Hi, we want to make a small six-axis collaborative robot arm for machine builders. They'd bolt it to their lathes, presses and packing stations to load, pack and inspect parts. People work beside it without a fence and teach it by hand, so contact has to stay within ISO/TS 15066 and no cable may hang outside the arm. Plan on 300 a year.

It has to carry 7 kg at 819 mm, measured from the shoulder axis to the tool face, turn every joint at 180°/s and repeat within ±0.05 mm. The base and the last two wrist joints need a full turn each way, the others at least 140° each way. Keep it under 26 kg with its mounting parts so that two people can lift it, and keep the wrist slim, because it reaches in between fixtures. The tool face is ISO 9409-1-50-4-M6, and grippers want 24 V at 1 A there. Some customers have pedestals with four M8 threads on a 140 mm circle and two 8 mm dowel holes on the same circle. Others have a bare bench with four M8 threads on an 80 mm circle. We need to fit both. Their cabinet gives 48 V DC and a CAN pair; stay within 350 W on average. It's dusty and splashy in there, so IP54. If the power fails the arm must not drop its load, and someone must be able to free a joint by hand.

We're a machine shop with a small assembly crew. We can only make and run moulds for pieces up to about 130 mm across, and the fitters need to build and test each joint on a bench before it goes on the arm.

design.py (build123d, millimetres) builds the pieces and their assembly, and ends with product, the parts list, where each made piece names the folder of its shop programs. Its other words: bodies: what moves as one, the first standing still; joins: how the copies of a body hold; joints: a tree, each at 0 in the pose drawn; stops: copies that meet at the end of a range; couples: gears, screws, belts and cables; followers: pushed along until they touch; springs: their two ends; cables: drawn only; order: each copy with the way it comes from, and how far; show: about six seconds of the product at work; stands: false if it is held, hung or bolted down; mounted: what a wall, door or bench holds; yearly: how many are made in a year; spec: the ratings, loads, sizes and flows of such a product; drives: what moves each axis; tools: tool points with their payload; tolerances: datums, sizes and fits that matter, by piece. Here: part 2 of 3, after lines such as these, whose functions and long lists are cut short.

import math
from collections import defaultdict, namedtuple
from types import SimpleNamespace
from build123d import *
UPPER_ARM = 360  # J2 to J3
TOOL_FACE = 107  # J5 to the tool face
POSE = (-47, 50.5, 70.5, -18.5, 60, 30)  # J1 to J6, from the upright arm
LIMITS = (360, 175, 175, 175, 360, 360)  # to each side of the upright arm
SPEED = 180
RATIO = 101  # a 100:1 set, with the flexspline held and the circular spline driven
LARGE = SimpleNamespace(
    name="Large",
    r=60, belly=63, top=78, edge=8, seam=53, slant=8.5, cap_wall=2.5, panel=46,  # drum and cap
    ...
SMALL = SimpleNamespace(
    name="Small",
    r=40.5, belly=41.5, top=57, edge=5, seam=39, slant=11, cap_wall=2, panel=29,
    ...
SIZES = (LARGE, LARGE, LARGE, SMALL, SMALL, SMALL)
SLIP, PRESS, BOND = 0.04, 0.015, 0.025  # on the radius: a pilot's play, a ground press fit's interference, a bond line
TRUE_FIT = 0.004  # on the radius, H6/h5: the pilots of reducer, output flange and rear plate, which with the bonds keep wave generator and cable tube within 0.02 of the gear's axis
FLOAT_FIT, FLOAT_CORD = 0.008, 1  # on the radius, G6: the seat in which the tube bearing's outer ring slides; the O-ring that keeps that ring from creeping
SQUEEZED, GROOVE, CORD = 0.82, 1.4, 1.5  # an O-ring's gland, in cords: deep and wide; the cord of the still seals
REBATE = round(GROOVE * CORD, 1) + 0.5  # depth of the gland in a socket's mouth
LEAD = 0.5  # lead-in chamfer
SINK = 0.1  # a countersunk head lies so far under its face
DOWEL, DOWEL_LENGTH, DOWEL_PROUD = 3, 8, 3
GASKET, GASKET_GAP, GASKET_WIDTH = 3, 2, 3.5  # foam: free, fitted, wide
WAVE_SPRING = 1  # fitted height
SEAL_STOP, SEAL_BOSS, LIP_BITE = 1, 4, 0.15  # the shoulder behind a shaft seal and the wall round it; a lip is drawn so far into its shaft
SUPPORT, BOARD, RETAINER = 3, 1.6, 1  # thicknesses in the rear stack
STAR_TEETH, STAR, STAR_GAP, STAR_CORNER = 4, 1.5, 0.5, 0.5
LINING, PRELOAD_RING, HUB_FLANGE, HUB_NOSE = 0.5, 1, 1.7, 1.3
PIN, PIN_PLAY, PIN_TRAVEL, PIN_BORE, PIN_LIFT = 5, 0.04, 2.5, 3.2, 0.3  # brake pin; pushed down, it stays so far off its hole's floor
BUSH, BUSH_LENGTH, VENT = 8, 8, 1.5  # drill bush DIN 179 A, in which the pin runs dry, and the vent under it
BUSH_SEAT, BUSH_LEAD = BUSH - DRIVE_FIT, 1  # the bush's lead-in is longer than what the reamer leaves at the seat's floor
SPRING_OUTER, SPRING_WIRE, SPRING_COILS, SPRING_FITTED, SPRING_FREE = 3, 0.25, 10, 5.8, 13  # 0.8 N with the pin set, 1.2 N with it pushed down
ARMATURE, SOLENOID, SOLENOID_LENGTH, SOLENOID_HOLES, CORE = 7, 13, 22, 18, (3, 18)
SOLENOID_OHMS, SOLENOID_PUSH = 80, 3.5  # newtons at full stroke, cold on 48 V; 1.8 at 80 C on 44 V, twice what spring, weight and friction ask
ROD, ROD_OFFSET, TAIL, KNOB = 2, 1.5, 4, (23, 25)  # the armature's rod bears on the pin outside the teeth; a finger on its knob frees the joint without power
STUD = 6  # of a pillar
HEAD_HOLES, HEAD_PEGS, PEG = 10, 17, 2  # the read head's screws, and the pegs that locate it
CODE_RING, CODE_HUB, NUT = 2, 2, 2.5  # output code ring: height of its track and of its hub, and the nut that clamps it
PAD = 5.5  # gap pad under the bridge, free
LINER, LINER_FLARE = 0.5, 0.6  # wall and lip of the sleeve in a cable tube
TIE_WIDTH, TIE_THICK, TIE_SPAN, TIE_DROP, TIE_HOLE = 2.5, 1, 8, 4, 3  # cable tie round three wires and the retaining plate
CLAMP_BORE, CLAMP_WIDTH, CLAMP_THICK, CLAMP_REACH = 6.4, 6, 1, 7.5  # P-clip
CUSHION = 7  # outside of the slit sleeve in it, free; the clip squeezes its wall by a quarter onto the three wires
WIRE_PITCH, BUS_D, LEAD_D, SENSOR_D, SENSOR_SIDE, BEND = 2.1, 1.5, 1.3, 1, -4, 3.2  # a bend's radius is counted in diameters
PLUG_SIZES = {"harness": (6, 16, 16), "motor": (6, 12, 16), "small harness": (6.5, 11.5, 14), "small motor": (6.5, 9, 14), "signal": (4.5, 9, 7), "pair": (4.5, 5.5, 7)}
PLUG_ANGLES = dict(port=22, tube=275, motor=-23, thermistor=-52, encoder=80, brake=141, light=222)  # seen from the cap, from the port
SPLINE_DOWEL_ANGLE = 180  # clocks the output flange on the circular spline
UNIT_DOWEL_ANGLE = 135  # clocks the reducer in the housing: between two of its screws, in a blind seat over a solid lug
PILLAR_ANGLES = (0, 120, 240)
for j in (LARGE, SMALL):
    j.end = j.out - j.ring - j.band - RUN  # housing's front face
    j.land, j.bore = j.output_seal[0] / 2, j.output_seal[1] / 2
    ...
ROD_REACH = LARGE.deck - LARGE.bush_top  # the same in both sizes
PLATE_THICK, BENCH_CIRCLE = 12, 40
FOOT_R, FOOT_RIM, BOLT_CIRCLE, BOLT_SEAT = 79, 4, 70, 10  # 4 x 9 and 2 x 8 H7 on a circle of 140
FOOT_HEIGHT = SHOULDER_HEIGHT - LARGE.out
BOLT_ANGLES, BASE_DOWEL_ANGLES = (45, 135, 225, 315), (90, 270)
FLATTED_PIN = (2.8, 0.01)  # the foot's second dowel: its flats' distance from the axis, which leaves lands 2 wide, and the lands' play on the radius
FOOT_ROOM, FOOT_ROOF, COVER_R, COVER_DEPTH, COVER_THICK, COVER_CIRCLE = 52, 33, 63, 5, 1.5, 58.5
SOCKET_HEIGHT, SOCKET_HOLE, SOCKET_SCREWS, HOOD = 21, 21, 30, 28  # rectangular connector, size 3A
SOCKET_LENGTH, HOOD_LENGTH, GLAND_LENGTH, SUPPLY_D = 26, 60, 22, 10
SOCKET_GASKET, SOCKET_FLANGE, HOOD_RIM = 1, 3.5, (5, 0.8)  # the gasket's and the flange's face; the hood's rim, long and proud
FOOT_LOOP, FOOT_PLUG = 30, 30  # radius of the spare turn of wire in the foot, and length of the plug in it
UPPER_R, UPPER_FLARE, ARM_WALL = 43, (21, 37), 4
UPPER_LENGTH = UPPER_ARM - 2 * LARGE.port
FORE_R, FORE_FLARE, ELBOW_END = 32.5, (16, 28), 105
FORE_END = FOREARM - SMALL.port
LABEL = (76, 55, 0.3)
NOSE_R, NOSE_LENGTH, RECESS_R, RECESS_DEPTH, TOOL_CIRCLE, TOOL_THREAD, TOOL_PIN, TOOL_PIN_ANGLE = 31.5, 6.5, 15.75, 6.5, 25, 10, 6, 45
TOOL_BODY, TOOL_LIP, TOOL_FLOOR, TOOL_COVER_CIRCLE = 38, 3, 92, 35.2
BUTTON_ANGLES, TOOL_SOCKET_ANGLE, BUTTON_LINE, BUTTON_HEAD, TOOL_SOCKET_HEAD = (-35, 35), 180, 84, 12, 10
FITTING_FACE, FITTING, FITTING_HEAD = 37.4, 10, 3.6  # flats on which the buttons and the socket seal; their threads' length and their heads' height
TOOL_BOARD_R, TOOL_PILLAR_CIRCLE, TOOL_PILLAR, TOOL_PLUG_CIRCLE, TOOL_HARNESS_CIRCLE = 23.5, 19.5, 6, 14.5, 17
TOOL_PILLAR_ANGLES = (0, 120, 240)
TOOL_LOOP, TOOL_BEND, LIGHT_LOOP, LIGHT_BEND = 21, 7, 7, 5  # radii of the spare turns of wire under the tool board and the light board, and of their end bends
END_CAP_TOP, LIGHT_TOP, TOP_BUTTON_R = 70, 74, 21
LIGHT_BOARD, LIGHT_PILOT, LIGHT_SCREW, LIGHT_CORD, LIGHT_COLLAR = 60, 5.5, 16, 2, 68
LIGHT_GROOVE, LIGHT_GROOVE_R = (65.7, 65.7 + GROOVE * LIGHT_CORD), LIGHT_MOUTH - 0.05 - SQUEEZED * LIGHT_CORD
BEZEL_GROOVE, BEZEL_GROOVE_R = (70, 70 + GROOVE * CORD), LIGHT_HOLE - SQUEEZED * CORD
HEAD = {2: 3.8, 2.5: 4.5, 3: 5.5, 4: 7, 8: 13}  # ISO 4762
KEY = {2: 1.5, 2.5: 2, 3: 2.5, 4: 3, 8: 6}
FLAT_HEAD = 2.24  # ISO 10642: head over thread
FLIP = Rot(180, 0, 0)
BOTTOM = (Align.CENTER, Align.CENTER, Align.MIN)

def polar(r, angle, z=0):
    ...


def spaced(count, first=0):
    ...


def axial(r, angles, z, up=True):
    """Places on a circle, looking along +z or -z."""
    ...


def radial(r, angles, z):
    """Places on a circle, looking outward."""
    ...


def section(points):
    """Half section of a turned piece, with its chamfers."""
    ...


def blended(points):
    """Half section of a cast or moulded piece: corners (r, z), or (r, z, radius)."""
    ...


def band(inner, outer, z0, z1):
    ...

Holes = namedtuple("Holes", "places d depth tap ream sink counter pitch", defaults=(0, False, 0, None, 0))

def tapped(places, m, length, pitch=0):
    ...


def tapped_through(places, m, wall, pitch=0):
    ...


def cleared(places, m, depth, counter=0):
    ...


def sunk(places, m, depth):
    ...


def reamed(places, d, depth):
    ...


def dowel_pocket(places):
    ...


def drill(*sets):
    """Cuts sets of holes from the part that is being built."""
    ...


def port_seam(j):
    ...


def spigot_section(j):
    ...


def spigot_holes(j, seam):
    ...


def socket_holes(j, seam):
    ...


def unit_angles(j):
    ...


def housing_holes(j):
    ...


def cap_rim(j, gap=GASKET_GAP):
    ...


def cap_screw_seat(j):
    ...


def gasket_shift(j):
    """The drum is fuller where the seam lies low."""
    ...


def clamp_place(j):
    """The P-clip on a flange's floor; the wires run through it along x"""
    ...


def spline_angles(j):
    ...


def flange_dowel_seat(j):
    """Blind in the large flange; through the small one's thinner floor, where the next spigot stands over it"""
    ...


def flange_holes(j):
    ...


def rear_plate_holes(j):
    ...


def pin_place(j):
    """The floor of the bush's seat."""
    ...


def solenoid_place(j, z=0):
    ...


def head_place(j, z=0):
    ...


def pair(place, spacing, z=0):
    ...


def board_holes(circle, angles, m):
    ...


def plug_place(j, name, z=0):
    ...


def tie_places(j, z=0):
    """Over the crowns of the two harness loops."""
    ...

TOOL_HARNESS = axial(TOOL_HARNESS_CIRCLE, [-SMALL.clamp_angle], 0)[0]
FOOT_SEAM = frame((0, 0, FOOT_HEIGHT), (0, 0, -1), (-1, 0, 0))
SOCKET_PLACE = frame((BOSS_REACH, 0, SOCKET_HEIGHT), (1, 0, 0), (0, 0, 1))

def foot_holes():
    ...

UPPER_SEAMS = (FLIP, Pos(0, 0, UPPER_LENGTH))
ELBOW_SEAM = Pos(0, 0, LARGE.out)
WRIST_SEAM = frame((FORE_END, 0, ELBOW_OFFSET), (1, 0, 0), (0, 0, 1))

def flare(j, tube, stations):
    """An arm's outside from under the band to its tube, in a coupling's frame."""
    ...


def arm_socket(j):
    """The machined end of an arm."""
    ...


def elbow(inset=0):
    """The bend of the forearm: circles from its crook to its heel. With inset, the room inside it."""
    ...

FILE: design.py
def forearm_body(stock=0):
    with BuildPart() as part:
        add(elbow())
        tube = [(0, stock), (SMALL.r, stock), *flare(SMALL, FORE_R, FORE_FLARE)[1:], (FORE_R, ELBOW_END - FORE_END), (0, ELBOW_END - FORE_END)]
        revolve(WRIST_SEAM * Rot(0, 0, 180) * blended(tube), Axis(WRIST_SEAM))
    return part.part


def forearm_room(past=1):
    bore, mouth = FORE_R - ARM_WALL, SMALL.neck - 0.5
    with BuildPart() as part:
        add(elbow(ARM_WALL))
        split(bisect_by=Plane.XY.offset(LARGE.out + LARGE.port_wall), keep=Keep.TOP)
        tube = [(0, past), (mouth, past), (mouth, -FORE_FLARE[0]), (bore, -FORE_FLARE[1]), (bore, ELBOW_END - FORE_END), (0, ELBOW_END - FORE_END)]
        revolve(WRIST_SEAM * Rot(0, 0, 180) * section(tube), Axis(WRIST_SEAM))
        revolve(band(0, LARGE.neck, LARGE.out - LARGE.depth - past, LARGE.out + LARGE.port_wall + 1), Axis.Z)
    return part.part


def forearm_holes():
    return (*spigot_holes(LARGE, ELBOW_SEAM), *socket_holes(SMALL, WRIST_SEAM))


def make_forearm():
    with BuildPart() as part:
        add(forearm_body())
        revolve(ELBOW_SEAM * spigot_section(LARGE), Axis.Z)
        add(forearm_room(), mode=Mode.SUBTRACT)
        revolve(WRIST_SEAM * section(arm_socket(SMALL)), Axis(WRIST_SEAM), mode=Mode.SUBTRACT)
        drill(*forearm_holes())
    return part.part


def make_label():
    """The rating plate, blank."""
    length, width, thick = LABEL
    with BuildPart() as part:
        revolve(band(UPPER_R, UPPER_R + thick, -length / 2, length / 2), Axis.Z, math.degrees(width / UPPER_R))
    return part.part


# ---------------------------------------------------------------- tool flange
TOOL_SHOULDER = TOOL_FACE - NOSE_LENGTH - TOOL_LIP
FLAT_END, FLAT_ANGLES = BUTTON_LINE - BUTTON_HEAD / 2 - 1, (*BUTTON_ANGLES, TOOL_SOCKET_ANGLE)
TOOL_COVER_ANGLES = spaced(4)


def tool_flange_outline(j=SMALL):
    spigot, recess = j.out - j.spigot, TOOL_FACE - RECESS_DEPTH
    return [(0, TOOL_FLOOR), (j.neck, TOOL_FLOOR), (j.neck, spigot, LEAD), (j.spigot_r, spigot, LEAD), (j.spigot_r, j.out), (TOOL_BODY, j.out, 0.3), (TOOL_BODY, TOOL_SHOULDER, LEAD),
            (NOSE_R, TOOL_SHOULDER), (NOSE_R, TOOL_FACE, 0.8), (RECESS_R, TOOL_FACE, LEAD), (RECESS_R, recess), (0, recess)]


def tool_flange_holes(j=SMALL):
    wall = FITTING_FACE - j.neck
    return dict(face=(tapped(axial(TOOL_CIRCLE, spaced(4), TOOL_FACE), 6, TOOL_THREAD), reamed(axial(TOOL_CIRCLE, [TOOL_PIN_ANGLE], TOOL_FACE), TOOL_PIN, 8)),
                other=(tapped(axial(TOOL_COVER_CIRCLE, TOOL_COVER_ANGLES, TOOL_SHOULDER), 2.5, 4.5), tapped(axial(TOOL_PILLAR_CIRCLE, TOOL_PILLAR_ANGLES, TOOL_FLOOR, up=False), 2.5, STUD + 1),
                       tapped_through(radial(FITTING_FACE, BUTTON_ANGLES, BUTTON_LINE), 10, wall, pitch=1), tapped_through(radial(FITTING_FACE, [TOOL_SOCKET_ANGLE], BUTTON_LINE), 8, wall, pitch=1),
                       *spigot_holes(j, Pos(0, 0, j.out))))


def make_tool_flange():
    with BuildPart() as part:
        revolve(section(tool_flange_outline()), Axis.Z)
        with Locations(axial(FITTING_FACE, FLAT_ANGLES, FLAT_END)):
            Box(2, 2 * BUTTON_HEAD, TOOL_FACE - FLAT_END, align=(Align.MIN, Align.CENTER, Align.MIN), mode=Mode.SUBTRACT)
        drill(*sum(tool_flange_holes().values(), ()))
    return part.part


def tool_cover_outline(j=SMALL):
    front = TOOL_FACE - NOSE_LENGTH
    return [(TOOL_BODY + 0.1, j.out + 0.2, LEAD), (j.r, j.out + 0.2), (j.r, front, 1.5), (NOSE_R + 0.1, front), (NOSE_R + 0.1, TOOL_SHOULDER, LEAD), (TOOL_BODY + 0.1, TOOL_SHOULDER)]


def tool_cover_holes(j=SMALL):
    return (sunk(axial(TOOL_COVER_CIRCLE, TOOL_COVER_ANGLES, TOOL_FACE - NOSE_LENGTH), 2.5, TOOL_LIP + 0.2),
            Holes(radial(j.r, BUTTON_ANGLES, BUTTON_LINE), BUTTON_HEAD + 0.5, 4), Holes(radial(j.r, [TOOL_SOCKET_ANGLE], BUTTON_LINE), TOOL_SOCKET_HEAD + 0.5, 4))


def make_tool_cover():
    with BuildPart() as part:
        revolve(section(tool_cover_outline()), Axis.Z)
        drill(*tool_cover_holes())
    return part.part


# ---------------------------------------------------------------- bought parts
def make_turned(points):
    with BuildPart() as part:
        revolve(section(points), Axis.Z)
    return part.part


def make_screw(m, length, flat=False):
    """ISO 4762, or with flat ISO 10642."""
    head = [(m / 2, m / 2 - FLAT_HEAD * m / 2), (FLAT_HEAD * m / 2, 0), (0, 0)] if flat else [(m / 2, 0), (HEAD[m] / 2, 0), (HEAD[m] / 2, m, m / 12), (0, m)]
    with BuildPart() as part:
        revolve(section([(0, -length), (m / 2, -length, m / 10), *head]), Axis.Z)
        with BuildSketch(Plane.XY.offset(0 if flat else m)):
            RegularPolygon(KEY[m] / 2 * (0.8 if flat else 1), 6, major_radius=False)
        extrude(amount=-m * (0.44 if flat else 0.55), mode=Mode.SUBTRACT)
    return part.part


def make_dowel(d, length):
    return make_turned([(0, 0), (d / 2, 0, d / 10), (d / 2, length, d / 10), (0, length)])


def make_flatted_pin(d=8, length=16):
    """Its free half keeps two narrow lands, across the line between the dowels, and so takes up an error in the holes' distance."""
    flat, play = FLATTED_PIN
    with BuildPart() as part:
        revolve(section([(0, 0), (d / 2 - play, 0, d / 10), (d / 2 - play, length / 2), (d / 2, length / 2), (d / 2, length, d / 10), (0, length)]), Axis.Z)
        with Locations(axial(flat, (30, 150, 210, 330), 0)):
            Box(d, 2 * d, length / 2, align=(Align.MIN, Align.CENTER, Align.MIN), mode=Mode.SUBTRACT)
    return part.part


def make_bearing_ring(bearing, outer):
    _, bore, outside, width = bearing
    split_r = bore / 2 + 0.16 * (outside - bore)
    r = split_r + 0.03 * outer
    track = [(r, width), (r, 0.65 * width), (r - 0.04 * (outside - bore), width / 2), (r, 0.35 * width), (r, 0)]  # the balls, drawn with the outer ring, run in this groove
    face = (outside if outer else bore) / 2
    return make_turned([(face, 0, 0.3), (face, width, 0.3), *track])


def make_wave_spring(j):
    return make_turned([(j.lip + 0.2, 0), (j.bearing[2] / 2 - 0.3, 0), (j.bearing[2] / 2 - 0.3, WAVE_SPRING), (j.lip + 0.2, WAVE_SPRING)])


def make_slip_spring(j):
    """Drawn as a plain ring of its fitted height"""
    return make_turned([(j.barrel + 0.3, 0), (j.brake_ring - 0.3, 0), (j.brake_ring - 0.3, j.slip_spring[0]), (j.barrel + 0.3, j.slip_spring[0])])


def make_lining(j):
    return make_turned([(j.barrel + 0.25, 0), (j.brake_ring, 0), (j.brake_ring, LINING), (j.barrel + 0.25, LINING)])


def make_tube_spring(j):
    """Stands on the shaft's end and bears on the outer ring of the tube's bearing; drawn as a plain ring of its fitted height"""
    inner, outer = j.shaft_bore + 0.3, j.tube_bearing[2] / 2 - 0.2
    return make_turned([(inner, 0), (outer, 0), (outer, WAVE_SPRING), (inner, WAVE_SPRING)])


def make_bush():
    return make_turned([(PIN / 2, 0), (BUSH / 2 - 0.4, 0), (BUSH / 2 + 0.008, BUSH_LEAD), (BUSH / 2 + 0.008, BUSH_LENGTH, 0.2), (PIN / 2, BUSH_LENGTH, 0.2)])


def make_lip_seal(size, dust_lip=False):
    """A steel cup in rubber with a light lip and no spring; z = 0 is its open side"""
    shaft, bore, width = size[0] / 2 - LIP_BITE, size[1] / 2 + 0.02, size[2]
    heel = [(shaft + 0.8, width), (shaft, width - 0.1), (shaft, width - 0.4), (shaft + 0.8, width - 1.2)] if dust_lip else [(shaft + 0.9, width)]
    return make_turned([(bore - 1, 0), (bore, 0, 0.3), (bore, width, 0.3), *heel, (shaft, 1), (shaft, 0.7), (shaft + 0.7, 0.6), (shaft + 1.7, width - 1), (bore - 1, width - 1)])


def make_nut(j):
    with BuildPart() as part:
        with BuildSketch():
            RegularPolygon(j.nut[2] / 2, 6, major_radius=False)
            Circle(j.nut[0] / 2, mode=Mode.SUBTRACT)
        extrude(amount=NUT)
    return part.part


def make_pad(j):
    inner, outer, width = j.pad
    with BuildPart() as part:
        with Locations(((inner + outer) / 2, 0)):
            Box(outer - inner, width, PAD, align=BOTTOM)
    return part.part


def make_clamp():
    """A P-clip, screwed shut"""
    with BuildPart() as part:
        with BuildSketch(Plane.YZ):
            Rectangle(CLAMP_REACH + CLAMP_WIDTH / 2, 2 * CLAMP_THICK, align=(Align.MIN, Align.MIN))
            with Locations((0, CLAMP_BORE / 2 + CLAMP_THICK)):
                Circle(CLAMP_BORE / 2 + CLAMP_THICK)
                Circle(CLAMP_BORE / 2, mode=Mode.SUBTRACT)
        extrude(amount=CLAMP_WIDTH / 2, both=True)
        drill(cleared([Pos(0, CLAMP_REACH, 2 * CLAMP_THICK)], 2.5, 3))
    return part.part


def make_cushion(j):
    """Drawn free and without its slit"""
    return make_turned([(j.cushion / 2, -CLAMP_WIDTH / 2), (CUSHION / 2, -CLAMP_WIDTH / 2), (CUSHION / 2, CLAMP_WIDTH / 2), (j.cushion / 2, CLAMP_WIDTH / 2)])


# The O-rings: the radius that each is stretched on, its cord, and its rubber (silicone where it touches polycarbonate)
SEALS = {**{f"{j.name} coupling seal": (j.spigot_r, CORD, "rubber NBR") for j in (LARGE, SMALL)},
         **{f"{j.name} bearing seal": (j.tube_bearing[2] / 2, FLOAT_CORD, "rubber NBR") for j in (LARGE, SMALL)},
         "Light ring seal": (LIGHT_GROOVE_R, LIGHT_CORD, "silicone"), "Top button seal": (BEZEL_GROOVE_R, CORD, "silicone")}


def make_seal(name):
    seat, cord, _ = SEALS[name]
    with BuildPart() as part:
        Torus((int(2 * seat) + cord) / 2, cord / 2)
    return part.part


def make_liner(j):
    """Keeps the twisting wires off the cable tube and its edges"""
    r, front, rear = j.tube_bore, j.floor - LEAD, -j.tube_rear
    return make_turned([(r - LINER, front + LINER, 0.3), (r + LINER_FLARE, front + LINER), (r + LINER_FLARE, front), (r, front),
                        (r, rear), (r + LINER_FLARE, rear), (r + LINER_FLARE, rear - LINER), (r - LINER, rear - LINER, 0.3)])


def make_cable_tie():
    with BuildPart() as part:
        with BuildSketch(Plane.YZ):
            with Locations((0, (RETAINER - TIE_DROP) / 2)):
                RectangleRounded(TIE_SPAN + 2 * TIE_THICK, RETAINER + TIE_DROP + 2 * TIE_THICK, 1.5)
                RectangleRounded(TIE_SPAN, RETAINER + TIE_DROP, 0.5, mode=Mode.SUBTRACT)
        extrude(amount=TIE_WIDTH / 2, both=True)
        with Locations((0, TIE_SPAN / 2, -TIE_DROP)):
            Box(4.5, 4, 3.5, align=(Align.CENTER, Align.MIN, Align.MIN))
    return part.part


def make_stator(j):
    (z0, z1), r, coil = j.stack, j.stator - BOND, j.stator - 2
    with BuildPart() as part:
        revolve(band(j.air_gap, r, z0, z1), Axis.Z)
        revolve(blended([(j.air_gap + 1, z0 - j.winding, 2), (coil, z0 - j.winding, 2), (coil, z1 + j.winding, 2), (j.air_gap + 1, z1 + j.winding, 2)]), Axis.Z)
    return part.part


def make_rotor(j):
    return make_turned([(j.shoulder + BOND, j.stack[0] - 1), (j.air_gap - 0.5, j.stack[0] - 1, 0.3), (j.air_gap - 0.5, j.stack[1] + 1, 0.3), (j.shoulder + BOND, j.stack[1] + 1)])


def unit_holes(j):
    return (cleared(axial(j.unit_circle, unit_angles(j), j.unit_top), j.m, j.unit_top - j.bulkhead[1] + 1),
            dowel_pocket(axial(j.unit_circle, [UNIT_DOWEL_ANGLE], j.bulkhead[1], up=False)))


def make_flexspline(j):
    base, rim = j.bulkhead[1], j.race + 0.5
    with BuildPart() as part:
        revolve(section([(j.unit - TRUE_FIT, base, LEAD), (j.unit - TRUE_FIT, base + 3), (rim, base + 3), (rim, base + 1.3), (j.pitch + 0.3, base + 1.3), (j.pitch + 0.3, j.wave[1]),
                         (j.pitch - 0.3, j.wave[1]), (j.pitch - 0.3, base + 0.7), (rim, base + 0.7), (rim, base)]), Axis.Z)
        drill(*unit_holes(j))
    return part.part


def race(j, play):
    """The vee in which the crossed rollers run."""
    middle, half = (j.bulkhead[1] + 3 + j.unit_top) / 2, j.m / 2
    return [(j.race + play, middle - half), (j.race + half + play, middle), (j.race + play, middle + half)]


def make_outer_race(j):
    low, inner = j.bulkhead[1] + 3, j.race + 0.05
    with BuildPart() as part:
        revolve(section([(j.unit - TRUE_FIT, j.unit_top, LEAD), (j.unit - TRUE_FIT, low), (inner, low), *race(j, 0.05), (inner, j.unit_top)]), Axis.Z)
        drill(*unit_holes(j))
    return part.part


def make_inner_race(j):
    low = j.bulkhead[1] + 3
    return make_turned([(j.pitch + 1.5, low), (j.race, low), *race(j, 0), (j.race, j.unit_top + 0.3), (j.pitch + 1.5, j.unit_top + 0.3)])


def make_circular_spline(j):
    low, r = j.unit_top + 0.3, j.spline - TRUE_FIT
    with BuildPart() as part:
        revolve(section([(j.pitch + 0.4, low), (r, low), (r, j.spline_face, LEAD), (j.pitch + 0.4, j.spline_face)]), Axis.Z)
        drill(Holes(axial(j.spline_circle, spline_angles(j), j.spline_face), j.m, j.spline_face - low + 1), dowel_pocket(axial(j.spline_circle, [SPLINE_DOWEL_ANGLE], j.spline_face)))
    return part.part


def make_wave_generator(j):
    (z0, z1), cam, r = j.wave, j.pitch * 0.75, j.pitch - 0.35
    with BuildPart() as part:
        revolve(section([(0, z0), (j.shaft_end + 3, z0), (j.shaft_end + 3, z0 + 2), (cam, z0 + 2), (cam, z0 + 0.5), (r, z0 + 0.5, 0.3), (r, z1, 0.3), (0, z1)]), Axis.Z)
        with BuildSketch(Plane.XY.offset(z0)):
            Circle(j.shaft_end)
            with Locations((j.shaft_end - j.flat + SLIP, 0)):
                Rectangle(5, 2 * j.shaft_end, align=(Align.MIN, Align.CENTER), mode=Mode.SUBTRACT)
        extrude(amount=z1 - z0, mode=Mode.SUBTRACT)
        drill(tapped_through(axial((j.shaft_end + 3 + cam) / 2, (90, 270), z1), 3, z1 - z0))  # for a puller
    return part.part


def make_motor_code_ring(j):
    foot = j.hub_flange + HUB_FLANGE
    return make_turned([(j.hub_nose + BOND, foot, 0.3), (j.code[1], foot), (j.code[1], j.code_face), (j.hub_nose + BOND, j.code_face)])


def make_output_code_ring(j):
    bore = j.tube_bearing[1] / 2
    return make_turned([(bore, j.hub_end), (bore + 0.7, j.hub_end), (bore + 0.7, j.hub_end + 0.5), (j.code[0], j.hub_end + 0.5), (j.code[0], j.code_face),
                        (j.code_hub, j.code_face), (j.code_hub, j.nut_face), (bore, j.nut_face)])


def make_read_head(j):
    inner = j.code_hub + 0.5 - j.window - 4
    with BuildPart() as part:
        with BuildSketch():
            with Locations(((inner + 3) / 2, 0)):
                RectangleRounded(3 - inner, HEAD_PEGS + 4, 2)
        extrude(amount=BOARD)
        with Locations(((inner + 4) / 2, 0, BOARD)):
            Box(2 - inner, 4.5, 1.8, align=BOTTOM)
        with Locations(pair(Location(), HEAD_PEGS, 0.5 - SUPPORT)):
            Cylinder(PEG / 2 - TRUE_FIT, SUPPORT - 0.5, align=BOTTOM)
        drill(cleared(pair(Location(), HEAD_HOLES, BOARD), 2, BOARD + 0.5))
    return part.part


def make_solenoid():
    with BuildPart() as part:
        with BuildSketch():
            SlotCenterToCenter(SOLENOID_HOLES, 5.5, rotation=90)
        extrude(amount=1.5)
        Cylinder(SOLENOID / 2, SOLENOID_LENGTH, align=BOTTOM)
        rod, core, tail, top = ROD / 2 + 0.05, ARMATURE / 2 + 0.05, TAIL / 2 + 0.05, CORE[1] + PIN_TRAVEL
        revolve(section([(0, 0), (rod, 0), (rod, CORE[0]), (core, CORE[0]), (core, top), (tail, top), (tail, SOLENOID_LENGTH), (0, SOLENOID_LENGTH)]), Axis.Z, mode=Mode.SUBTRACT)
        drill(cleared(pair(Location(), SOLENOID_HOLES, 1.5), 2, 2))
    return part.part


def make_armature():
    rod, core, tail = ROD / 2, ARMATURE / 2, TAIL / 2
    return make_turned([(0, -ROD_REACH), (rod, -ROD_REACH, 0.2), (rod, CORE[0]), (core, CORE[0]), (core, CORE[1]), (tail, CORE[1]),
                        (tail, KNOB[0]), (core, KNOB[0]), (core, KNOB[1], 0.5), (0, KNOB[1])])


def make_pillar(j, length, stud):
    m, flats = j.pillar_m, j.pillar_flats
    with BuildPart() as part:
        with BuildSketch():
            RegularPolygon(flats / 2, 6, major_radius=False, rotation=30)
        extrude(amount=length)
        revolve(section([(0, 0), (m / 2, 0), (m / 2, -stud, m / 10), (0, -stud)]), Axis.Z)
        with Locations((0, 0, length)):
            Hole(m / 2, pillar_thread(length))
    return part.part


def pillar_thread(length):
    return min(length - 1, 8)


def make_plug(kind):
    """A board socket with its keyed plug in it."""
    thick, wide, high = PLUG_SIZES[kind]
    with BuildPart() as part:
        Box(thick, wide, 0.6 * high, align=BOTTOM)
        Box(thick - 1.4, wide - 1.4, high, align=BOTTOM)
        with Locations((thick / 2 - 0.6, 0, 0)):
            Box(1.2, 2, high - 0.5, align=BOTTOM)
    return part.part


def make_foot_plug():
    """Two harness plugs, one in the other, along x"""
    thick, wide, _ = PLUG_SIZES["harness"]
    with BuildPart() as part:
        Box(FOOT_PLUG, wide - 1.4, thick - 1.4)
        Box(FOOT_PLUG / 2, wide, thick)
    return part.part


def make_socket_gasket():
    with BuildPart() as part:
        with BuildSketch():
            RectangleRounded(HOOD + 2, SOCKET_SCREWS + 12, 2)
            Circle(SOCKET_HOLE / 2, mode=Mode.SUBTRACT)
        extrude(amount=SOCKET_GASKET)
        drill(cleared(pair(Location(), SOCKET_SCREWS, SOCKET_GASKET), 3, 2))
    return part.part


def make_base_socket():
    with BuildPart() as part:
        with BuildSketch(Plane.XY.offset(SOCKET_GASKET)):
            RectangleRounded(HOOD, SOCKET_SCREWS + 10, 2)
        extrude(amount=SOCKET_FLANGE - SOCKET_GASKET)
        with BuildSketch(Plane.XY.offset(SOCKET_FLANGE)):
            RectangleRounded(HOOD, SOCKET_SCREWS - 6, 3)
        extrude(amount=SOCKET_LENGTH - SOCKET_FLANGE)
        with BuildSketch(Plane.XY.offset(-8)):
            Circle(SOCKET_HOLE / 2 - 0.5)
        extrude(amount=8 + SOCKET_GASKET)
        with BuildSketch(Plane.XY.offset(SOCKET_LENGTH)):
            RectangleRounded(21.2, 21.2, 2)
        extrude(amount=-12, mode=Mode.SUBTRACT)
        drill(cleared(pair(Location(), SOCKET_SCREWS, SOCKET_FLANGE), 3, 3))
    return part.part


def make_latch():
    """The socket's spring lever, shut over the hood's lug."""
    side = HOOD / 2
    with BuildPart() as part:
        with BuildSketch(Plane.XZ):
            with BuildLine():
                FilletPolyline((side + 0.4, 10), (side + 0.4, 18), (side + 4.2, 24), (side + 4.2, SOCKET_LENGTH + 10.4), (side + 1.4, SOCKET_LENGTH + 10.4), radius=1.5)
            trace(line_width=0.8)
        extrude(amount=9, both=True)
    return part.part


def make_base_plug():
    with BuildPart() as part:
        with BuildSketch(Plane.XY.offset(SOCKET_LENGTH)):
            RectangleRounded(HOOD, HOOD, 4)
        extrude(amount=HOOD_LENGTH)
        fillet(part.edges().group_by(Axis.Z)[-1], 3)
        with BuildSketch(Plane.XY.offset(SOCKET_LENGTH)):
            RectangleRounded(HOOD + 2 * HOOD_RIM[1], HOOD + 2 * HOOD_RIM[1], 4)
        extrude(amount=HOOD_RIM[0])
        with BuildSketch(Plane.XY.offset(SOCKET_LENGTH)):
            RectangleRounded(21, 21, 2)
        extrude(amount=-11.5)
        with Locations((HOOD / 2, 0, SOCKET_LENGTH + 6)):
            Box(4.4, 12, 4, align=BOTTOM)
    return part.part


def make_gland():
    start = SOCKET_LENGTH + HOOD_LENGTH
    with BuildPart() as part:
        revolve(blended([(0, start), (11, start), (11, start + GLAND_LENGTH, 4), (0, start + GLAND_LENGTH)]), Axis.Z)
        for z, height in ((start, 4), (start + 6, 11)):
            with BuildSketch(Plane.XY.offset(z)):
                RegularPolygon(12, 6, major_radius=False)
                Circle(13.2, mode=Mode.INTERSECT)
            extrude(amount=height)
    return part.part


def make_button():
    r, h = BUTTON_HEAD / 2, FITTING_HEAD
    return make_turned([(0, -FITTING), (5, -FITTING, 0.5), (5, 0), (r, 0), (r, h, 0.5), (r - 1.5, h), (r - 1.5, h - 0.8), (r - 2, h - 0.8), (r - 2, h + 0.2, 0.4), (0, h + 0.2)])


def make_tool_socket():
    r, h = TOOL_SOCKET_HEAD / 2, FITTING_HEAD
    return make_turned([(0, -FITTING), (4, -FITTING, 0.5), (4, 0), (r, 0), (r, h), (r - 0.5, h), (r - 0.5, 10, 1), (0, 10)])


def make_top_button():
    return make_turned([(0, LIGHT_BOARD + BOARD), (TOP_BUTTON_R - 2.5, LIGHT_BOARD + BOARD), (TOP_BUTTON_R - 2.5, LIGHT_TOP + 0.5, 1), (0, LIGHT_TOP + 0.5)])


def make_top_bezel():
    r, (z0, z1) = TOP_BUTTON_R, BEZEL_GROOVE
    return make_turned([(r - 2.5, LIGHT_COLLAR), (r, LIGHT_COLLAR), (r, z0), (BEZEL_GROOVE_R, z0), (BEZEL_GROOVE_R, z1), (r, z1), (r, LIGHT_TOP + 0.3, LEAD), (r - 2.5, LIGHT_TOP + 0.3)])


# ---------------------------------------------------------------- where everything stands
LINKS = ("base", "shoulder", "upper arm", "forearm", "wrist 1", "wrist 2", "tool")

AXES = ("J1 base", "J2 shoulder", "J3 elbow", "J4 wrist 1", "J5 wrist 2", "J6 wrist 3")
FOOT = Pos(0, 0, PLATE_THICK)
CASES, FLANGES = [], []  # each module's housing and output flange
FLANGES.append(FOOT * FOOT_SEAM * Pos(0, 0, -LARGE.out))
CASES.append(FLANGES[0] * Rot(0, 0, -POSE[0]))
FLANGES.append(CASES[0] * port_seam(LARGE) * Pos(0, 0, -LARGE.out))
CASES.append(FLANGES[1] * Rot(0, 0, -POSE[1]))
UPPER = CASES[1] * port_seam(LARGE) * FLIP
CASES.append(CASES[1] * Pos(UPPER_ARM, 0, 0) * Rot(0, 0, 180))
FLANGES.append(CASES[2] * Rot(0, 0, 180 + POSE[2]))
CASES.append(FLANGES[2] * WRIST_SEAM * port_seam(SMALL).inverse())
for n in (3, 4, 5):
    FLANGES.append(CASES[n] * Rot(0, 0, POSE[n]))
    CASES += [FLANGES[n] * Pos(0, 0, SMALL.out) * port_seam(SMALL).inverse()] * (n < 5)
SOCKET = FOOT * SOCKET_PLACE
TOOL_BOARD = FLANGES[5] * Pos(0, 0, TOOL_FLOOR - TOOL_PILLAR) * FLIP
TOOL_PLUGS = {"Small harness plug": [TOOL_HARNESS], "Two-pole plug": axial(TOOL_PLUG_CIRCLE, [-a for a in BUTTON_ANGLES], 0), "Signal plug": axial(TOOL_PLUG_CIRCLE, [TOOL_SOCKET_ANGLE], 0)}
PLUG_NAMES = {**{kind: f"{kind.capitalize()} plug" for kind in PLUG_SIZES}, "pair": "Two-pole plug"}
FOOT_PLUG_PLACE = FOOT * Pos(0, -FOOT_LOOP, SOCKET_HEIGHT)

PLACES, BODIES = defaultdict(list), defaultdict(list, base=[])
JOINS, JOINTS, COUPLES, DRIVES, STOPS, SPRINGS, FOLLOWERS, CABLES = [], [], [], [], [], [], [], []


def point(place, x=0, y=0, z=0):
    return [round(v, 3) for v in (place * Pos(x, y, z)).position]


def way(place, x=0, y=0, z=1):
    return [round(v, 6) for v in (place * Pos(x, y, z)).position - place.position]


def put(piece, body, *places):
    names = [f"{piece}-{len(PLACES[piece]) + k + 1}" for k in range(len(places))]
    PLACES[piece] += places
    BODIES[body] += names
    return names


def join(copies, others, how):
    JOINS.extend([a, b, how] for a in copies for b in others)


def step(copies, place, travel, z=1):
    return {"put": copies, "from": way(place, z=z), "travel": travel}


def screws(name, body, place, holes, sink=0):
    return put(name, body, *[place * p * Pos(0, 0, -sink) for p in holes.places])


def screw_name(m, length, flat=False):
    return f"{'Countersunk screw' if flat else 'Screw'} M{m:g}x{length}"


def dowel(body, place, holes, holder):
    pin = put("Dowel 3x8", body, *[place * p * Pos(0, 0, DOWEL_PROUD - DOWEL_LENGTH) for p in holes.places])
    join(pin, holder, "press")  # m6 in H7, a light drive fit, and shut in at both ends; the support plate's lie open, and have tighter seats
    return pin


def coupling_seal(j, body, seam, holder):
    seal = put(f"{j.name} coupling seal", body, seam * Pos(0, 0, -(REBATE + LEAD) / 2))
    join(seal, holder, "press")  # squeezed between the socket's rebate and the spigot
    return step(seal, seam, 5)


def coupling(j, body, seam, holder):
    """A coupling's radial screws, and the band that is stretched over them."""
    holes = socket_holes(j, seam)[0]
    radials = screws(screw_name(j.m, j.seam_screw, True), body, Location(), holes, SINK)
    rubber = put(f"{j.name} band", body, seam)
    join(rubber, holder, "press")  # stretched over its seat, and rolled aside to reach the screws
    return [*[step([s], p, j.seam_screw + 2) for s, p in zip(radials, holes.places)], {"put": rubber, "in_place": "opened"}]


def module(n):
    """Places joint n's pieces; gives its housing, its flange and the steps that build it."""
    j, case, flange = SIZES[n], CASES[n], FLANGES[n]
    rear, size = case * FLIP, j.name
    rotor_body, star_body, pin_body, armature_body = (f"{name} {n + 1}" for name in ("rotor", "star", "brake pin", "armature"))
    fixed, driven = (LINKS[n + 1], LINKS[n]) if n < 2 else (LINKS[n], LINKS[n + 1])
    holes, b0, width = housing_holes(j), j.bulkhead[0], j.bearing[3]
    tag = f"J{n + 1}"

    def bearing(kind, place, inner_body, outer_body):
        return put(f"Bearing {kind[0]} inner ring", inner_body, place), put(f"Bearing {kind[0]} outer ring", outer_body, place)

    # housing and motor
    housing = put(f"{size} housing", fixed, case)
    spring = put(f"{size} wave spring", fixed, case * Pos(0, 0, b0 + width))
    front = bearing(j.bearing, case * Pos(0, 0, b0), rotor_body, fixed)
    back = bearing(j.bearing, rear * Pos(0, 0, j.rear_bearing), rotor_body, fixed)
    stator, rotor, shaft = put(f"{size} stator", fixed, case), put(f"{size} rotor", rotor_body, case), put(f"{size} motor shaft", rotor_body, case)
    plate, plate_holes = put(f"{size} rear plate", fixed, rear), rear_plate_holes(j)
    guide = rear * pin_place(j)
    bush, shaft_seal = put("Brake bush", fixed, guide), put(f"{size} shaft seal", fixed, case * Pos(0, 0, j.boss[1]) * FLIP)
    join(bush, plate, "press")
    join(shaft_seal, housing, "press")  # keeps the gear's grease from the motor; the gap round the cable tube ends at that tube's sealed bearing
    join(stator, housing, "glue")
    join(rotor, shaft, "glue")
    join(front[0] + back[0], shaft, "press")
    join(back[1], plate, "glue")  # retaining compound: this bearing takes the wave generator's thrust both ways, and warm aluminium would let a press fit go
    steps = [{"put": housing}, step(dowel(fixed, case, holes["port"][1], housing), case * port_seam(j), 10, -1),
             step(dowel(fixed, case, holes["rear"][1], housing), rear, 60), step(dowel(fixed, case, holes["front"][1], housing), case, 50),
             step(spring, rear, 90), step(front[0] + front[1], rear, 90), step(stator, rear, 80),
             {"group": f"{tag} rotor", "steps": [{"put": shaft}, step(rotor, rear, 60), step(back[0] + back[1], rear, 25)]}, step([f"@{tag} rotor"], rear, 125),
             {"group": f"{tag} rear plate", "steps": [{"put": plate}, step(bush + dowel(fixed, rear, plate_holes[1], plate), rear, 20)]}, step([f"@{tag} rear plate"], rear, 50),
             step(screws(screw_name(j.m, j.plate_screw), fixed, rear, plate_holes[0], plate_holes[0].counter[1]), rear, 50), step(shaft_seal, case, 45)]

    # reducer and output; the reducer's screws are tightened crosswise while the motor turns slowly, so that the gear settles on its wave generator
    flexspline, outer = put(f"{size} flexspline", fixed, case), put(f"{size} roller bearing outer ring", fixed, case)
    inner, spline = put(f"{size} roller bearing inner ring", driven, flange), put(f"{size} circular spline", driven, flange)
    generator = put(f"{size} wave generator", rotor_body, case)
    output, tube = put(f"{size} output flange", driven, flange), put(f"{size} cable tube", driven, flange)
    seal = put(f"{size} output seal", fixed, case * Pos(0, 0, j.seal_face))
    join(seal, housing, "press")
    join(generator, shaft, "press")
    join(tube, output, "glue")
    steps += [step(flexspline + outer + inner + spline + generator, case, 45), step(screws(screw_name(j.m, j.unit_screw), fixed, case, unit_holes(j)[0]), case, 55)]
    # the dowel is pressed into the bare flange, with an anvil under the socket's floor, and slips into the circular spline, so that no roller takes the force
    output_steps = [step(seal, case, 20),
                    {"group": f"{tag} output", "steps": [{"put": output}, step(dowel(driven, flange, flange_dowel_seat(j), output), rear, 15), step(tube, rear, 15)]},
                    step([f"@{tag} output"], case, 115),
                    step(screws(screw_name(j.m, j.flange_screw), driven, flange, flange_holes(j)[0], j.m + 0.2), case, 35), coupling_seal(j, driven, flange * Pos(0, 0, j.out), output)]

    # brake and code rings; the hub is pressed on while the shaft's front end can still be backed up, so that no ball takes the force
    hub, star = put(f"{size} brake hub", rotor_body, rear), put(f"{size} brake star", star_body, rear * Pos(0, 0, j.star_face))
    backing, lining = (put(f"{size} brake lining", rotor_body, rear * Pos(0, 0, z)) for z in (j.star_face + STAR, j.star_face - LINING))
    preload, slip_spring, slip_nut = (put(f"{size} {piece}", rotor_body, rear * Pos(0, 0, z))
                                      for piece, z in (("preload ring", j.preload_face), ("slip spring", j.spring_foot), ("slip nut", j.spring_foot - j.slip_nut)))
    pin, coil = put("Brake pin", pin_body, guide), put("Brake spring", fixed, guide)
    steady, tube_spring = bearing(j.tube_bearing, rear * Pos(0, 0, j.steady), driven, rotor_body), put(f"{size} tube spring", rotor_body, rear * Pos(0, 0, j.steady - WAVE_SPRING))
    bearing_seal = put(f"{size} bearing seal", rotor_body, rear * Pos(0, 0, (j.steady + j.hub_end) / 2))
    motor_code, output_code = put(f"{size} motor code ring", rotor_body, rear), put(f"{size} output code ring", driven, rear)
    join(hub, shaft, "press")
    join(bearing_seal, hub + steady[1], "press")  # squeezed between the two: the outer ring turns with the hub but floats along it, and no grease passes it
    join(motor_code + backing, hub, "glue")
    join(lining, preload, "glue")  # hub, star, ring and spring are degreased first
    steps += [step(coil, rear, 25), step(pin, rear, 25),
              {"group": f"{tag} brake", "steps": [{"put": hub}, {"put": bearing_seal, "in_place": "opened"}, step(backing, case, 15), step(star, case, 15),
                                                  {"group": f"{tag} preload", "steps": [{"put": preload}, step(lining, rear, 5)]}, step([f"@{tag} preload"], case, 15),
                                                  step(slip_spring, case, 15), step(slip_nut, case, 15), step(motor_code, rear, 10)]},
              step([f"@{tag} brake"], rear, 45), *output_steps, step(tube_spring, rear, 35), step(steady[0] + steady[1], rear, 35), step(output_code, rear, 35),
              step(put(f"{size} tube nut", driven, rear * Pos(0, 0, j.nut_face)), rear, 30),
              {"put": put(f"{size} tube liner", driven, flange), "in_place": "threaded"}]  # its second lip is flared warm once it is through
    if n in (0, 5):  # at the two ends of the arm the harness is clamped to the flange, so that its twist reaches no plug
        eye = flange * clamp_place(j) * Pos(0, 0, j.clamp_level - j.floor) * Rot(0, 90, 0)
        clamp, cushion = put("Cable clamp", driven, flange * clamp_place(j)), put(f"{size} clamp cushion", driven, eye)
        join(cushion, clamp, "clamp")
        steps += [{"group": f"{tag} clamp", "steps": [{"put": clamp}, step(cushion, eye, 8)]}, step([f"@{tag} clamp"], case, 25),
                  step(screws(screw_name(2.5, 5), driven, flange, flange_holes(j)[-1], -2 * CLAMP_THICK), case, 25)]

    # support plate with solenoid and read head, gap pad, drive board
    def pillars(k, z):
        return step(put(pillar_name(j.pillar_m, j.pillars[k][0]), fixed, *[rear * p for p in axial(j.pillar_circle, PILLAR_ANGLES, z)]), rear, 45)

    deck = rear * Pos(0, 0, j.deck)
    magnet, reader = deck * solenoid_place(j), deck * head_place(j)
    support, pad = put(f"{size} support plate", fixed, rear * Pos(0, 0, j.support)), put(f"{size} gap pad", fixed, deck * Rot(0, 0, PLUG_ANGLES["motor"]))
    solenoid, armature = put("Brake solenoid", fixed, magnet), put("Brake armature", armature_body, magnet)
    board = put(f"{size} drive board", fixed, rear * Pos(0, 0, j.board))
    plugs = [put(PLUG_NAMES[j.kinds[name]], fixed, rear * plug_place(j, name, j.board + BOARD))[0] for name in j.plugs]
    join(pad, support, "glue")  # by its adhesive face; the board squeezes it by a tenth, and the transistors by a quarter
    join(plugs, board, "solder")
    steps += [{"group": f"{tag} support", "steps": [{"put": support}, step(solenoid + armature, rear, 15), step(put(f"{size} read head", fixed, reader), rear, 5), step(pad, rear, 5),
                                                    step(put(screw_name(2, 4), fixed, *pair(magnet, SOLENOID_HOLES, 1.5), *pair(reader, HEAD_HOLES, BOARD)), rear, 30)]},
              step([f"@{tag} support"], rear, 35), pillars(0, j.deck),
              {"group": f"{tag} board", "steps": [{"put": board}, step(plugs, rear, 5)]}, step([f"@{tag} board"], rear, 30), pillars(1, j.board + BOARD)]

    # The range is the controller's, which also stops the arm short of itself: past 160 degrees of the elbow the wrist meets the shoulder
    # The pins are drawn with the power on, pushed down clear of the stars; without power their springs raise them between the teeth.
    axis = way(case, z=-1 if n < 2 else 1)
    JOINTS.extend([{"name": AXES[n], "type": "hinge", "on": LINKS[n], "moves": LINKS[n + 1], "at": point(case), "axis": axis, "range": [-LIMITS[n] - POSE[n], LIMITS[n] - POSE[n]]},
                   {"name": f"motor {n + 1}", "type": "hinge", "on": fixed, "moves": rotor_body, "at": point(case), "axis": way(case)},
                   {"name": f"slip {n + 1}", "type": "hinge", "on": rotor_body, "moves": star_body, "at": point(rear, z=j.star_face), "axis": way(rear), "holds_by": lining + star},
                   {"name": f"brake {n + 1}", "type": "slide", "on": fixed, "moves": armature_body, "at": point(magnet), "axis": way(rear), "range": [0, PIN_TRAVEL]},
                   {"name": f"pin {n + 1}", "type": "slide", "on": fixed, "moves": pin_body, "at": point(guide), "axis": way(rear), "range": [0, PIN_TRAVEL]}])
    FOLLOWERS.append({"joint": f"pin {n + 1}", "between": pin + armature, "toward": 1})
    COUPLES.append({"follows": f"motor {n + 1}", "drive": AXES[n], "ratio": RATIO, "between": generator + spline, "unit": True})
    DRIVES.extend([{"joint": AXES[n], "by": stator + rotor, "rated": j.rated, "peak": j.peak, "speed": SPEED, "brake": True},
                   {"joint": f"brake {n + 1}", "by": solenoid + armature, "rated": SOLENOID_PUSH, "peak": SOLENOID_PUSH, "speed": 150}])  # its push at full stroke, for 0.1 s at a time
    STOPS.extend({"joint": f"brake {n + 1}", "at": end, "between": armature + solenoid} for end in (0, PIN_TRAVEL))
    SPRINGS.append({"copy": coil[0], "from": [fixed, point(guide)], "to": [pin_body, point(guide, z=SPRING_FITTED)]})
    return SimpleNamespace(j=j, case=case, rear=rear, flange=flange, fixed=fixed, driven=driven, housing=housing, output=output, group={"group": tag, "steps": steps})


def pillar_name(m, length):
    return f"Pillar M{m:g}x{length}"


def cap_screw_name(j):
    return f"Sealing screw M{j.pillar_m:g}x{j.cap_screw}"


def closing(m, last=False):
    """Retaining plate, ties, gasket, cap and screws, once the wires are plugged in."""
    j, rear = m.j, m.rear
    seam = rear * cap_rim(j, 0).location
    plate, gasket = put(f"{j.name} retaining plate", m.fixed, rear * Pos(0, 0, j.retainer)), put(f"{j.name} cap gasket", m.fixed, seam * Pos(gasket_shift(j), 0))
    ties = put("Cable tie", m.fixed, *[rear * p for p in tie_places(j, j.retainer)])
    join(ties, plate, "tie")
    join(gasket, m.housing, "glue")  # by its adhesive back
    steps = [step(plate, rear, 10), {"put": ties, "in_place": "tied"}, step(gasket, rear, 35)]
    if not last:
        return [*steps, step(put(f"{j.name} cap", m.fixed, rear), rear, 35),
                step(put(cap_screw_name(j), m.fixed, *[rear * p for p in axial(j.pillar_circle, PILLAR_ANGLES, cap_screw_seat(j))]), rear, 15)]
    cap, board, ring = put("End cap", m.fixed, rear), put("Light board", m.fixed, rear * Pos(0, 0, LIGHT_BOARD)), put("Light ring", m.fixed, rear)
    button, bezel = put("Top button", m.fixed, rear), put("Top button bezel", m.fixed, rear)
    outer, inner = (put(name, m.fixed, rear * Pos(0, 0, sum(groove) / 2)) for name, groove in (("Light ring seal", LIGHT_GROOVE), ("Top button seal", BEZEL_GROOVE)))
    plug = put("Signal plug", m.fixed, rear * plug_place(j, "light", LIGHT_BOARD) * FLIP)
    join(button + plug, board, "solder")
    join(outer, ring + cap, "press")  # squeezed between the two: the O-rings' friction, about 200 N, holds the ring
    return [*steps, step(cap, rear, 35),
            {"group": "light", "steps": [{"put": board}, step(button + bezel, rear, 5), {"put": inner, "in_place": "opened"}, step(plug, rear, 5, -1)]}, step(["@light"], rear, 25),
            step(put(screw_name(j.pillar_m, LIGHT_SCREW), m.fixed, *[rear * p for p in axial(j.pillar_circle, PILLAR_ANGLES, LIGHT_BOARD + BOARD)]), rear, 30),
            {"group": "light ring", "steps": [{"put": ring}, {"put": outer, "in_place": "opened"}]}, step(["@light ring"], rear, 12)]


def foot_steps():
    holes = foot_holes()
    foot, socket, latch = put("Foot", "base", FOOT), put("Base socket", "base", SOCKET), put("Socket latch", "base", SOCKET)
    cover, gasket = FOOT * Pos(0, 0, COVER_DEPTH - COVER_THICK), FOOT * Pos(0, 0, COVER_DEPTH + GASKET_GAP - GASKET)
    near, far = axial(BOLT_CIRCLE, BASE_DOWEL_ANGLES, PLATE_THICK - 8)
    pins = put("Dowel 8x16", "base", near) + put("Flatted pin", "base", far)
    join(pins, foot, "press")  # m6 in H7, a light drive fit
    return [{"put": foot}, step(pins, FOOT, 12, -1), step(dowel("base", FOOT, holes["spigot"][1], foot), FOOT, 10), step(put("Socket gasket", "base", SOCKET), SOCKET, 5), step(socket + latch, SOCKET, 12),
            step(screws(screw_name(3, 8), "base", FOOT, holes["boss"][1], -SOCKET_FLANGE), SOCKET, 45),
            step(put("Foot gasket", "base", gasket), FOOT, 10, -1), step(put("Foot cover", "base", cover), FOOT, 8, -1),
            step(screws(screw_name(3, 8), "base", FOOT, holes["under"][2], -COVER_THICK), FOOT, 15, -1)]


def arm_steps(j, body, arm, seams):
    rings = put(f"{j.name} seam ring", body, *seams)
    join(rings, arm, "glue")
    return [{"put": arm}, *[step([ring], seam, 10) for ring, seam in zip(rings, seams)], *[coupling_seal(j, body, seam, arm) for seam in seams]]


def tool_steps():
    place, holes = FLANGES[5], tool_flange_holes()["other"]
    flange, board = put("Tool flange", "tool", place), put("Tool board", "tool", TOOL_BOARD)
    plugs = [copy for name, places in TOOL_PLUGS.items() for copy in put(name, "tool", *[TOOL_BOARD * Pos(0, 0, BOARD) * p for p in places])]
    join(plugs, board, "solder")
    fittings = zip(screws("Wrist button", "tool", place, holes[2]) + screws("Tool socket", "tool", place, holes[3]), holes[2].places + holes[3].places)
    return [{"put": flange}, step(dowel("tool", place, holes[5], flange), place, 10, -1), step(put("Tool cover", "tool", place), place, 42),
            step(screws(screw_name(2.5, 6, True), "tool", place, tool_cover_holes()[0], SINK), place, 15), *[step([copy], place * p, 16) for copy, p in fittings],
            step(screws(pillar_name(2.5, TOOL_PILLAR), "tool", place, holes[1]), place, 45, -1),
            {"group": "tool board", "steps": [{"put": board}, step(plugs, TOOL_BOARD, 5)]}, step(["@tool board"], TOOL_BOARD, 35),
            step(screws(screw_name(2.5, 5), "tool", TOOL_BOARD, board_holes(TOOL_PILLAR_CIRCLE, TOOL_PILLAR_ANGLES, 2.5)), TOOL_BOARD, 40)]


MODULES = [module(n) for n in range(6)]


def assembly_order():
    """The modules are built aside. J1 is plugged to the socket's lead above the bolted foot and lowered onto it; the arm then grows outward, and the caps go on last."""
    j1, j2, j3, j4, j5, j6 = MODULES
    output = lambda m: m.flange * Pos(0, 0, m.j.out)
    upper, fore = put("Upper arm", "upper arm", UPPER), put("Forearm", "forearm", j3.flange)
    shoulder, elbow_end, wrist = UPPER * UPPER_SEAMS[0], UPPER * UPPER_SEAMS[1], j3.flange * WRIST_SEAM
    label = put("Rating plate", "upper arm", UPPER * Pos(0, 0, UPPER_LENGTH / 2) * Rot(0, 0, 180 - math.degrees(LABEL[1] / UPPER_R) / 2))
    join(label, upper, "glue")
    arm = [j1.group, step(put("Foot plug", "base", FOOT_PLUG_PLACE), FOOT, 50), step(["@J1"], FOOT, 25), *coupling(LARGE, "base", output(j1), j1.output),
           j2.group, step(["@J2"], output(j2), 25, -1), *coupling(LARGE, "shoulder", output(j2), j2.output),
           {"group": "upper arm", "steps": [*arm_steps(LARGE, "upper arm", upper, (shoulder, elbow_end)), {"put": label, "from": way(UPPER, -1, 0, 0), "travel": 25}]},
           step(["@upper arm"], shoulder, 25, -1), *coupling(LARGE, "upper arm", shoulder, upper),
           j3.group, step(["@J3"], elbow_end, 25), *coupling(LARGE, "upper arm", elbow_end, upper),
           {"group": "forearm", "steps": [*arm_steps(SMALL, "forearm", fore, (wrist,)), step(dowel("forearm", j3.flange, forearm_holes()[1], fore), j3.flange, 10, -1)]},
           step(["@forearm"], output(j3), 25), *coupling(LARGE, "forearm", output(j3), j3.output),
           j4.group, step(["@J4"], wrist, 20), *coupling(SMALL, "forearm", wrist, fore),
           j5.group, step(["@J5"], output(j4), 20), *coupling(SMALL, "wrist 1", output(j4), j4.output),
           j6.group, step(["@J6"], output(j5), 20), *coupling(SMALL, "wrist 2", output(j5), j5.output),
           {"group": "tool", "steps": tool_steps()}, step(["@tool"], output(j6), 20), *coupling(SMALL, "tool", output(j6), j6.output),
           *[s for m in MODULES for s in closing(m, last=m is j6)]]
    plate = put("Base plate", "base", Location())
    plug, gland = put("Base plug", "base", SOCKET), put("Plug gland", "base", SOCKET)
    join(plug, ["Socket latch-1"], "snap")  # a lever that is shut by hand over the hood's lug
    return [{"put": plate}, {"group": "foot", "steps": foot_steps()}, step(["@foot"], FOOT, 15),
            step(put(screw_name(8, 20), "base", *[FOOT * p for p in axial(BOLT_CIRCLE, BOLT_ANGLES, BOLT_SEAT)]), FOOT, 60),
            *arm, step(plug + gland, SOCKET, 25)]


ORDER = assembly_order()


# ---------------------------------------------------------------- wiring
QUARTER = [(math.cos(math.radians(turn)), math.sin(math.radians(turn))) for turn in (0, 45, 90)]  # the stations of a square bend


def at(body, place, position, heading):
    return [body, point(place, *position), way(place, *Vector(heading).normalized())]


def backward(points):
    return [[body, p, [-v for v in heading]] for body, p, heading in points[::-1]]


def loop(body, place, start, end, d):
    """A wire that comes up at start, bends over, runs level and goes down at end."""
    start, end = Vector(start), Vector(end)
    across, bend, level = Vector(end.X - start.X, end.Y - start.Y, 0).normalized(), BEND * d, max(start.Z, end.Z)
    points = [at(body, place, start, (0, 0, 1))] * (start.Z < level - 0.1)
    for foot, side, turns in ((start, 1, (0, 45, 90)), (end, -1, (90, 135, 180))):
        for turn in turns:
            c, s = math.cos(math.radians(turn)), math.sin(math.radians(turn))
            points.append(at(body, place, Vector(foot.X, foot.Y, level + bend * s) + across * bend * (side - c), across * s + Vector(0, 0, c)))
    return points + [at(body, place, end, (0, 0, -1))] * (end.Z < level - 0.1)


def rising(body, place, end, side, level, d, sense=1):
    """A wire that runs along x at a level, and bends up at x = end."""
    bend = BEND * d
    return [at(body, place, (end + sense * bend * (s - 1), side, level + bend * (1 - c)), (sense * c, 0, s)) for c, s in QUARTER]


def spoke(m, name):
    """The rear frame, turned to one of the plugs."""
    return m.rear * Rot(0, 0, PLUG_ANGLES[name])


def plug_top(j, name):
    return j.board + BOARD + PLUG_SIZES[j.kinds[name]][2]


def bunched(j, side):
    """A wire's place in the clamp, across and up from its middle: the power wires lie side by side, and the CAN pair on them."""
    half = j.power_d / 2
    lift = math.sqrt((half + BUS_D / 2) ** 2 - half ** 2)
    reach = lift + BUS_D / 2 - half
    drop = (reach ** 2 - half ** 2) / (2 * reach)
    return (math.copysign(half, side), -drop) if side else (0, lift - drop)


def through_clamp(m, side):
    """Out of the tube, and bunched through the clamp on the flange."""
    j, flange, (y, up) = m.j, m.flange * Rot(0, 0, m.j.clamp_angle), bunched(m.j, side)
    bend = (BEND + 0.3) * j.power_d
    centre, end = Vector(bend, y, j.clamp_level - bend), j.clamp_circle + CLAMP_WIDTH / 2
    return [*(at(m.driven, flange, centre + Vector(-c, 0, s) * (bend + up), (s, 0, c)) for c, s in QUARTER), at(m.driven, flange, (end, y, j.clamp_level + up), (1, 0, 0))]


def through_tube(m, side, clamped=False):
    """From the board, down the cable tube, where the wires twist with the joint, and out of the flange or through the clamp on it."""
    j, top, turn = m.j, plug_top(m.j, "tube"), spoke(m, "tube")
    flange = m.flange * Rot(0, 0, j.clamp_angle * clamped)
    across = way(turn.inverse() * flange, 0, 1, 0)
    twist, entry, leave = math.degrees(math.atan2(-across[0], across[1])), j.code_face - 3, 3 - j.spline_face
    twisted = [at(m.fixed, turn * Rot(0, 0, twist * k / 3), (0, side, entry + (leave - entry) * k / 3), (0, 0, -1)) for k in range(3)]
    out = through_clamp(m, side) if clamped else [at(m.driven, flange, (0, side, j.floor + 2), (0, 0, 1))]
    return [*loop(m.fixed, turn, (j.plugs["tube"], side, top), (0, side, top), j.power_d), *twisted, at(m.driven, flange, (0, side, -leave), (0, 0, 1)), *out]


def round_foot(side):
    """From J1's clamp, a spare turn round the foot's room to the plug there."""
    r, high, start, (y, up) = FOOT_LOOP - side, FOOT_HEIGHT + LARGE.out - LARGE.clamp_level, LARGE.clamp_circle + CLAMP_WIDTH / 2, bunched(LARGE, side)
    bend = (FOOT_LOOP ** 2 - start ** 2) / (2 * FOOT_LOOP)
    out = [at("base", FOOT, Vector(start, bend, high - up) + polar(bend - y, turn - 90), polar(1, turn)) for turn in (60, 120)]
    turns = [at("base", FOOT, polar(r, angle, high + (SOCKET_HEIGHT - high) * k / 4), polar(1, angle + 90, -0.25)) for k, angle in enumerate((90, 140, 190), 1)]
    return [*out, *turns, at("base", FOOT_PLUG_PLACE, (-FOOT_PLUG / 2, side, 0), (1, 0, 0))]


def round_tool(m, side):
    """From J6's clamp, a spare turn round the tool flange's room and up into its board's plug: the flange can be held 80 off to plug it in or pull it."""
    j, place, (y, up) = m.j, m.flange * Rot(0, 0, m.j.clamp_angle), bunched(m.j, side)
    plug, start = TOOL_FLOOR - TOOL_PILLAR - BOARD - PLUG_SIZES["small harness"][2], Vector(j.clamp_circle + CLAMP_WIDTH / 2 + 1, TOOL_BEND, j.clamp_level + up)
    points = [at("tool", place, start + polar(TOOL_BEND - y, turn - 90), polar(1, turn)) for turn in (45, 90)]
    for k, angle in enumerate((75, 120, 165, 210, 255)):  # side by side at first, then one over the other
        lean, level = polar(side, 90 * k / 4), j.clamp_level + (plug - TOOL_BEND - j.clamp_level) * k / 4
        points.append(at("tool", place, polar(TOOL_LOOP - lean.X, angle, level + lean.Y), polar(1, angle + 90)))
    return points + [at("tool", place, Vector(TOOL_HARNESS_CIRCLE, -TOOL_BEND, plug) + Vector(0, s, -c) * (TOOL_BEND - side), (0, c, s)) for c, s in QUARTER]


def to_light(m):
    """Two spare turns under the retaining plate, which draw out through its hole and the cap's: the light board is plugged in 50 above the cap's rim."""
    place, low, high = spoke(m, "light") * Pos(m.j.plugs["light"] + LIGHT_LOOP, 0), plug_top(m.j, "light"), LIGHT_BOARD - PLUG_SIZES["signal"][2]
    swing, turns = math.degrees(LIGHT_BEND / LIGHT_LOOP), QUARTER[:2]
    path = [*((swing * (1 - c), low + LIGHT_BEND * s, s, c) for c, s in turns),
            *((swing + (720 - 2 * swing) * k / 14, low + LIGHT_BEND + (high - low - 2 * LIGHT_BEND) * k / 14, 1, 0.05) for k in range(15)),
            *((720 - swing * (1 - c), high - LIGHT_BEND * s, s, c) for c, s in turns[::-1])]
    return [at(m.fixed, place, polar(LIGHT_LOOP, 180 + angle, z), polar(along, 270 + angle, rise)) for angle, z, along, rise in path]


def through_port(m, side):
    """From the board, down past the motor's sleeve and out of the port."""
    j, top, turn = m.j, plug_top(m.j, "port"), spoke(m, "port")
    return [*loop(m.fixed, turn, (j.plugs["port"], side, top), (j.way, side, top), j.power_d), at(m.fixed, turn, (j.way, side, j.sleeve_end), (0, 0, -1)),
            at(m.fixed, m.rear, (j.port - 3, j.neck / 3 + side, 0), (1, -0.3, 0))]


def cable(d, finish, *parts):
    CABLES.append({"d": d, "finish": finish, "through": [p for part in parts for p in part]})
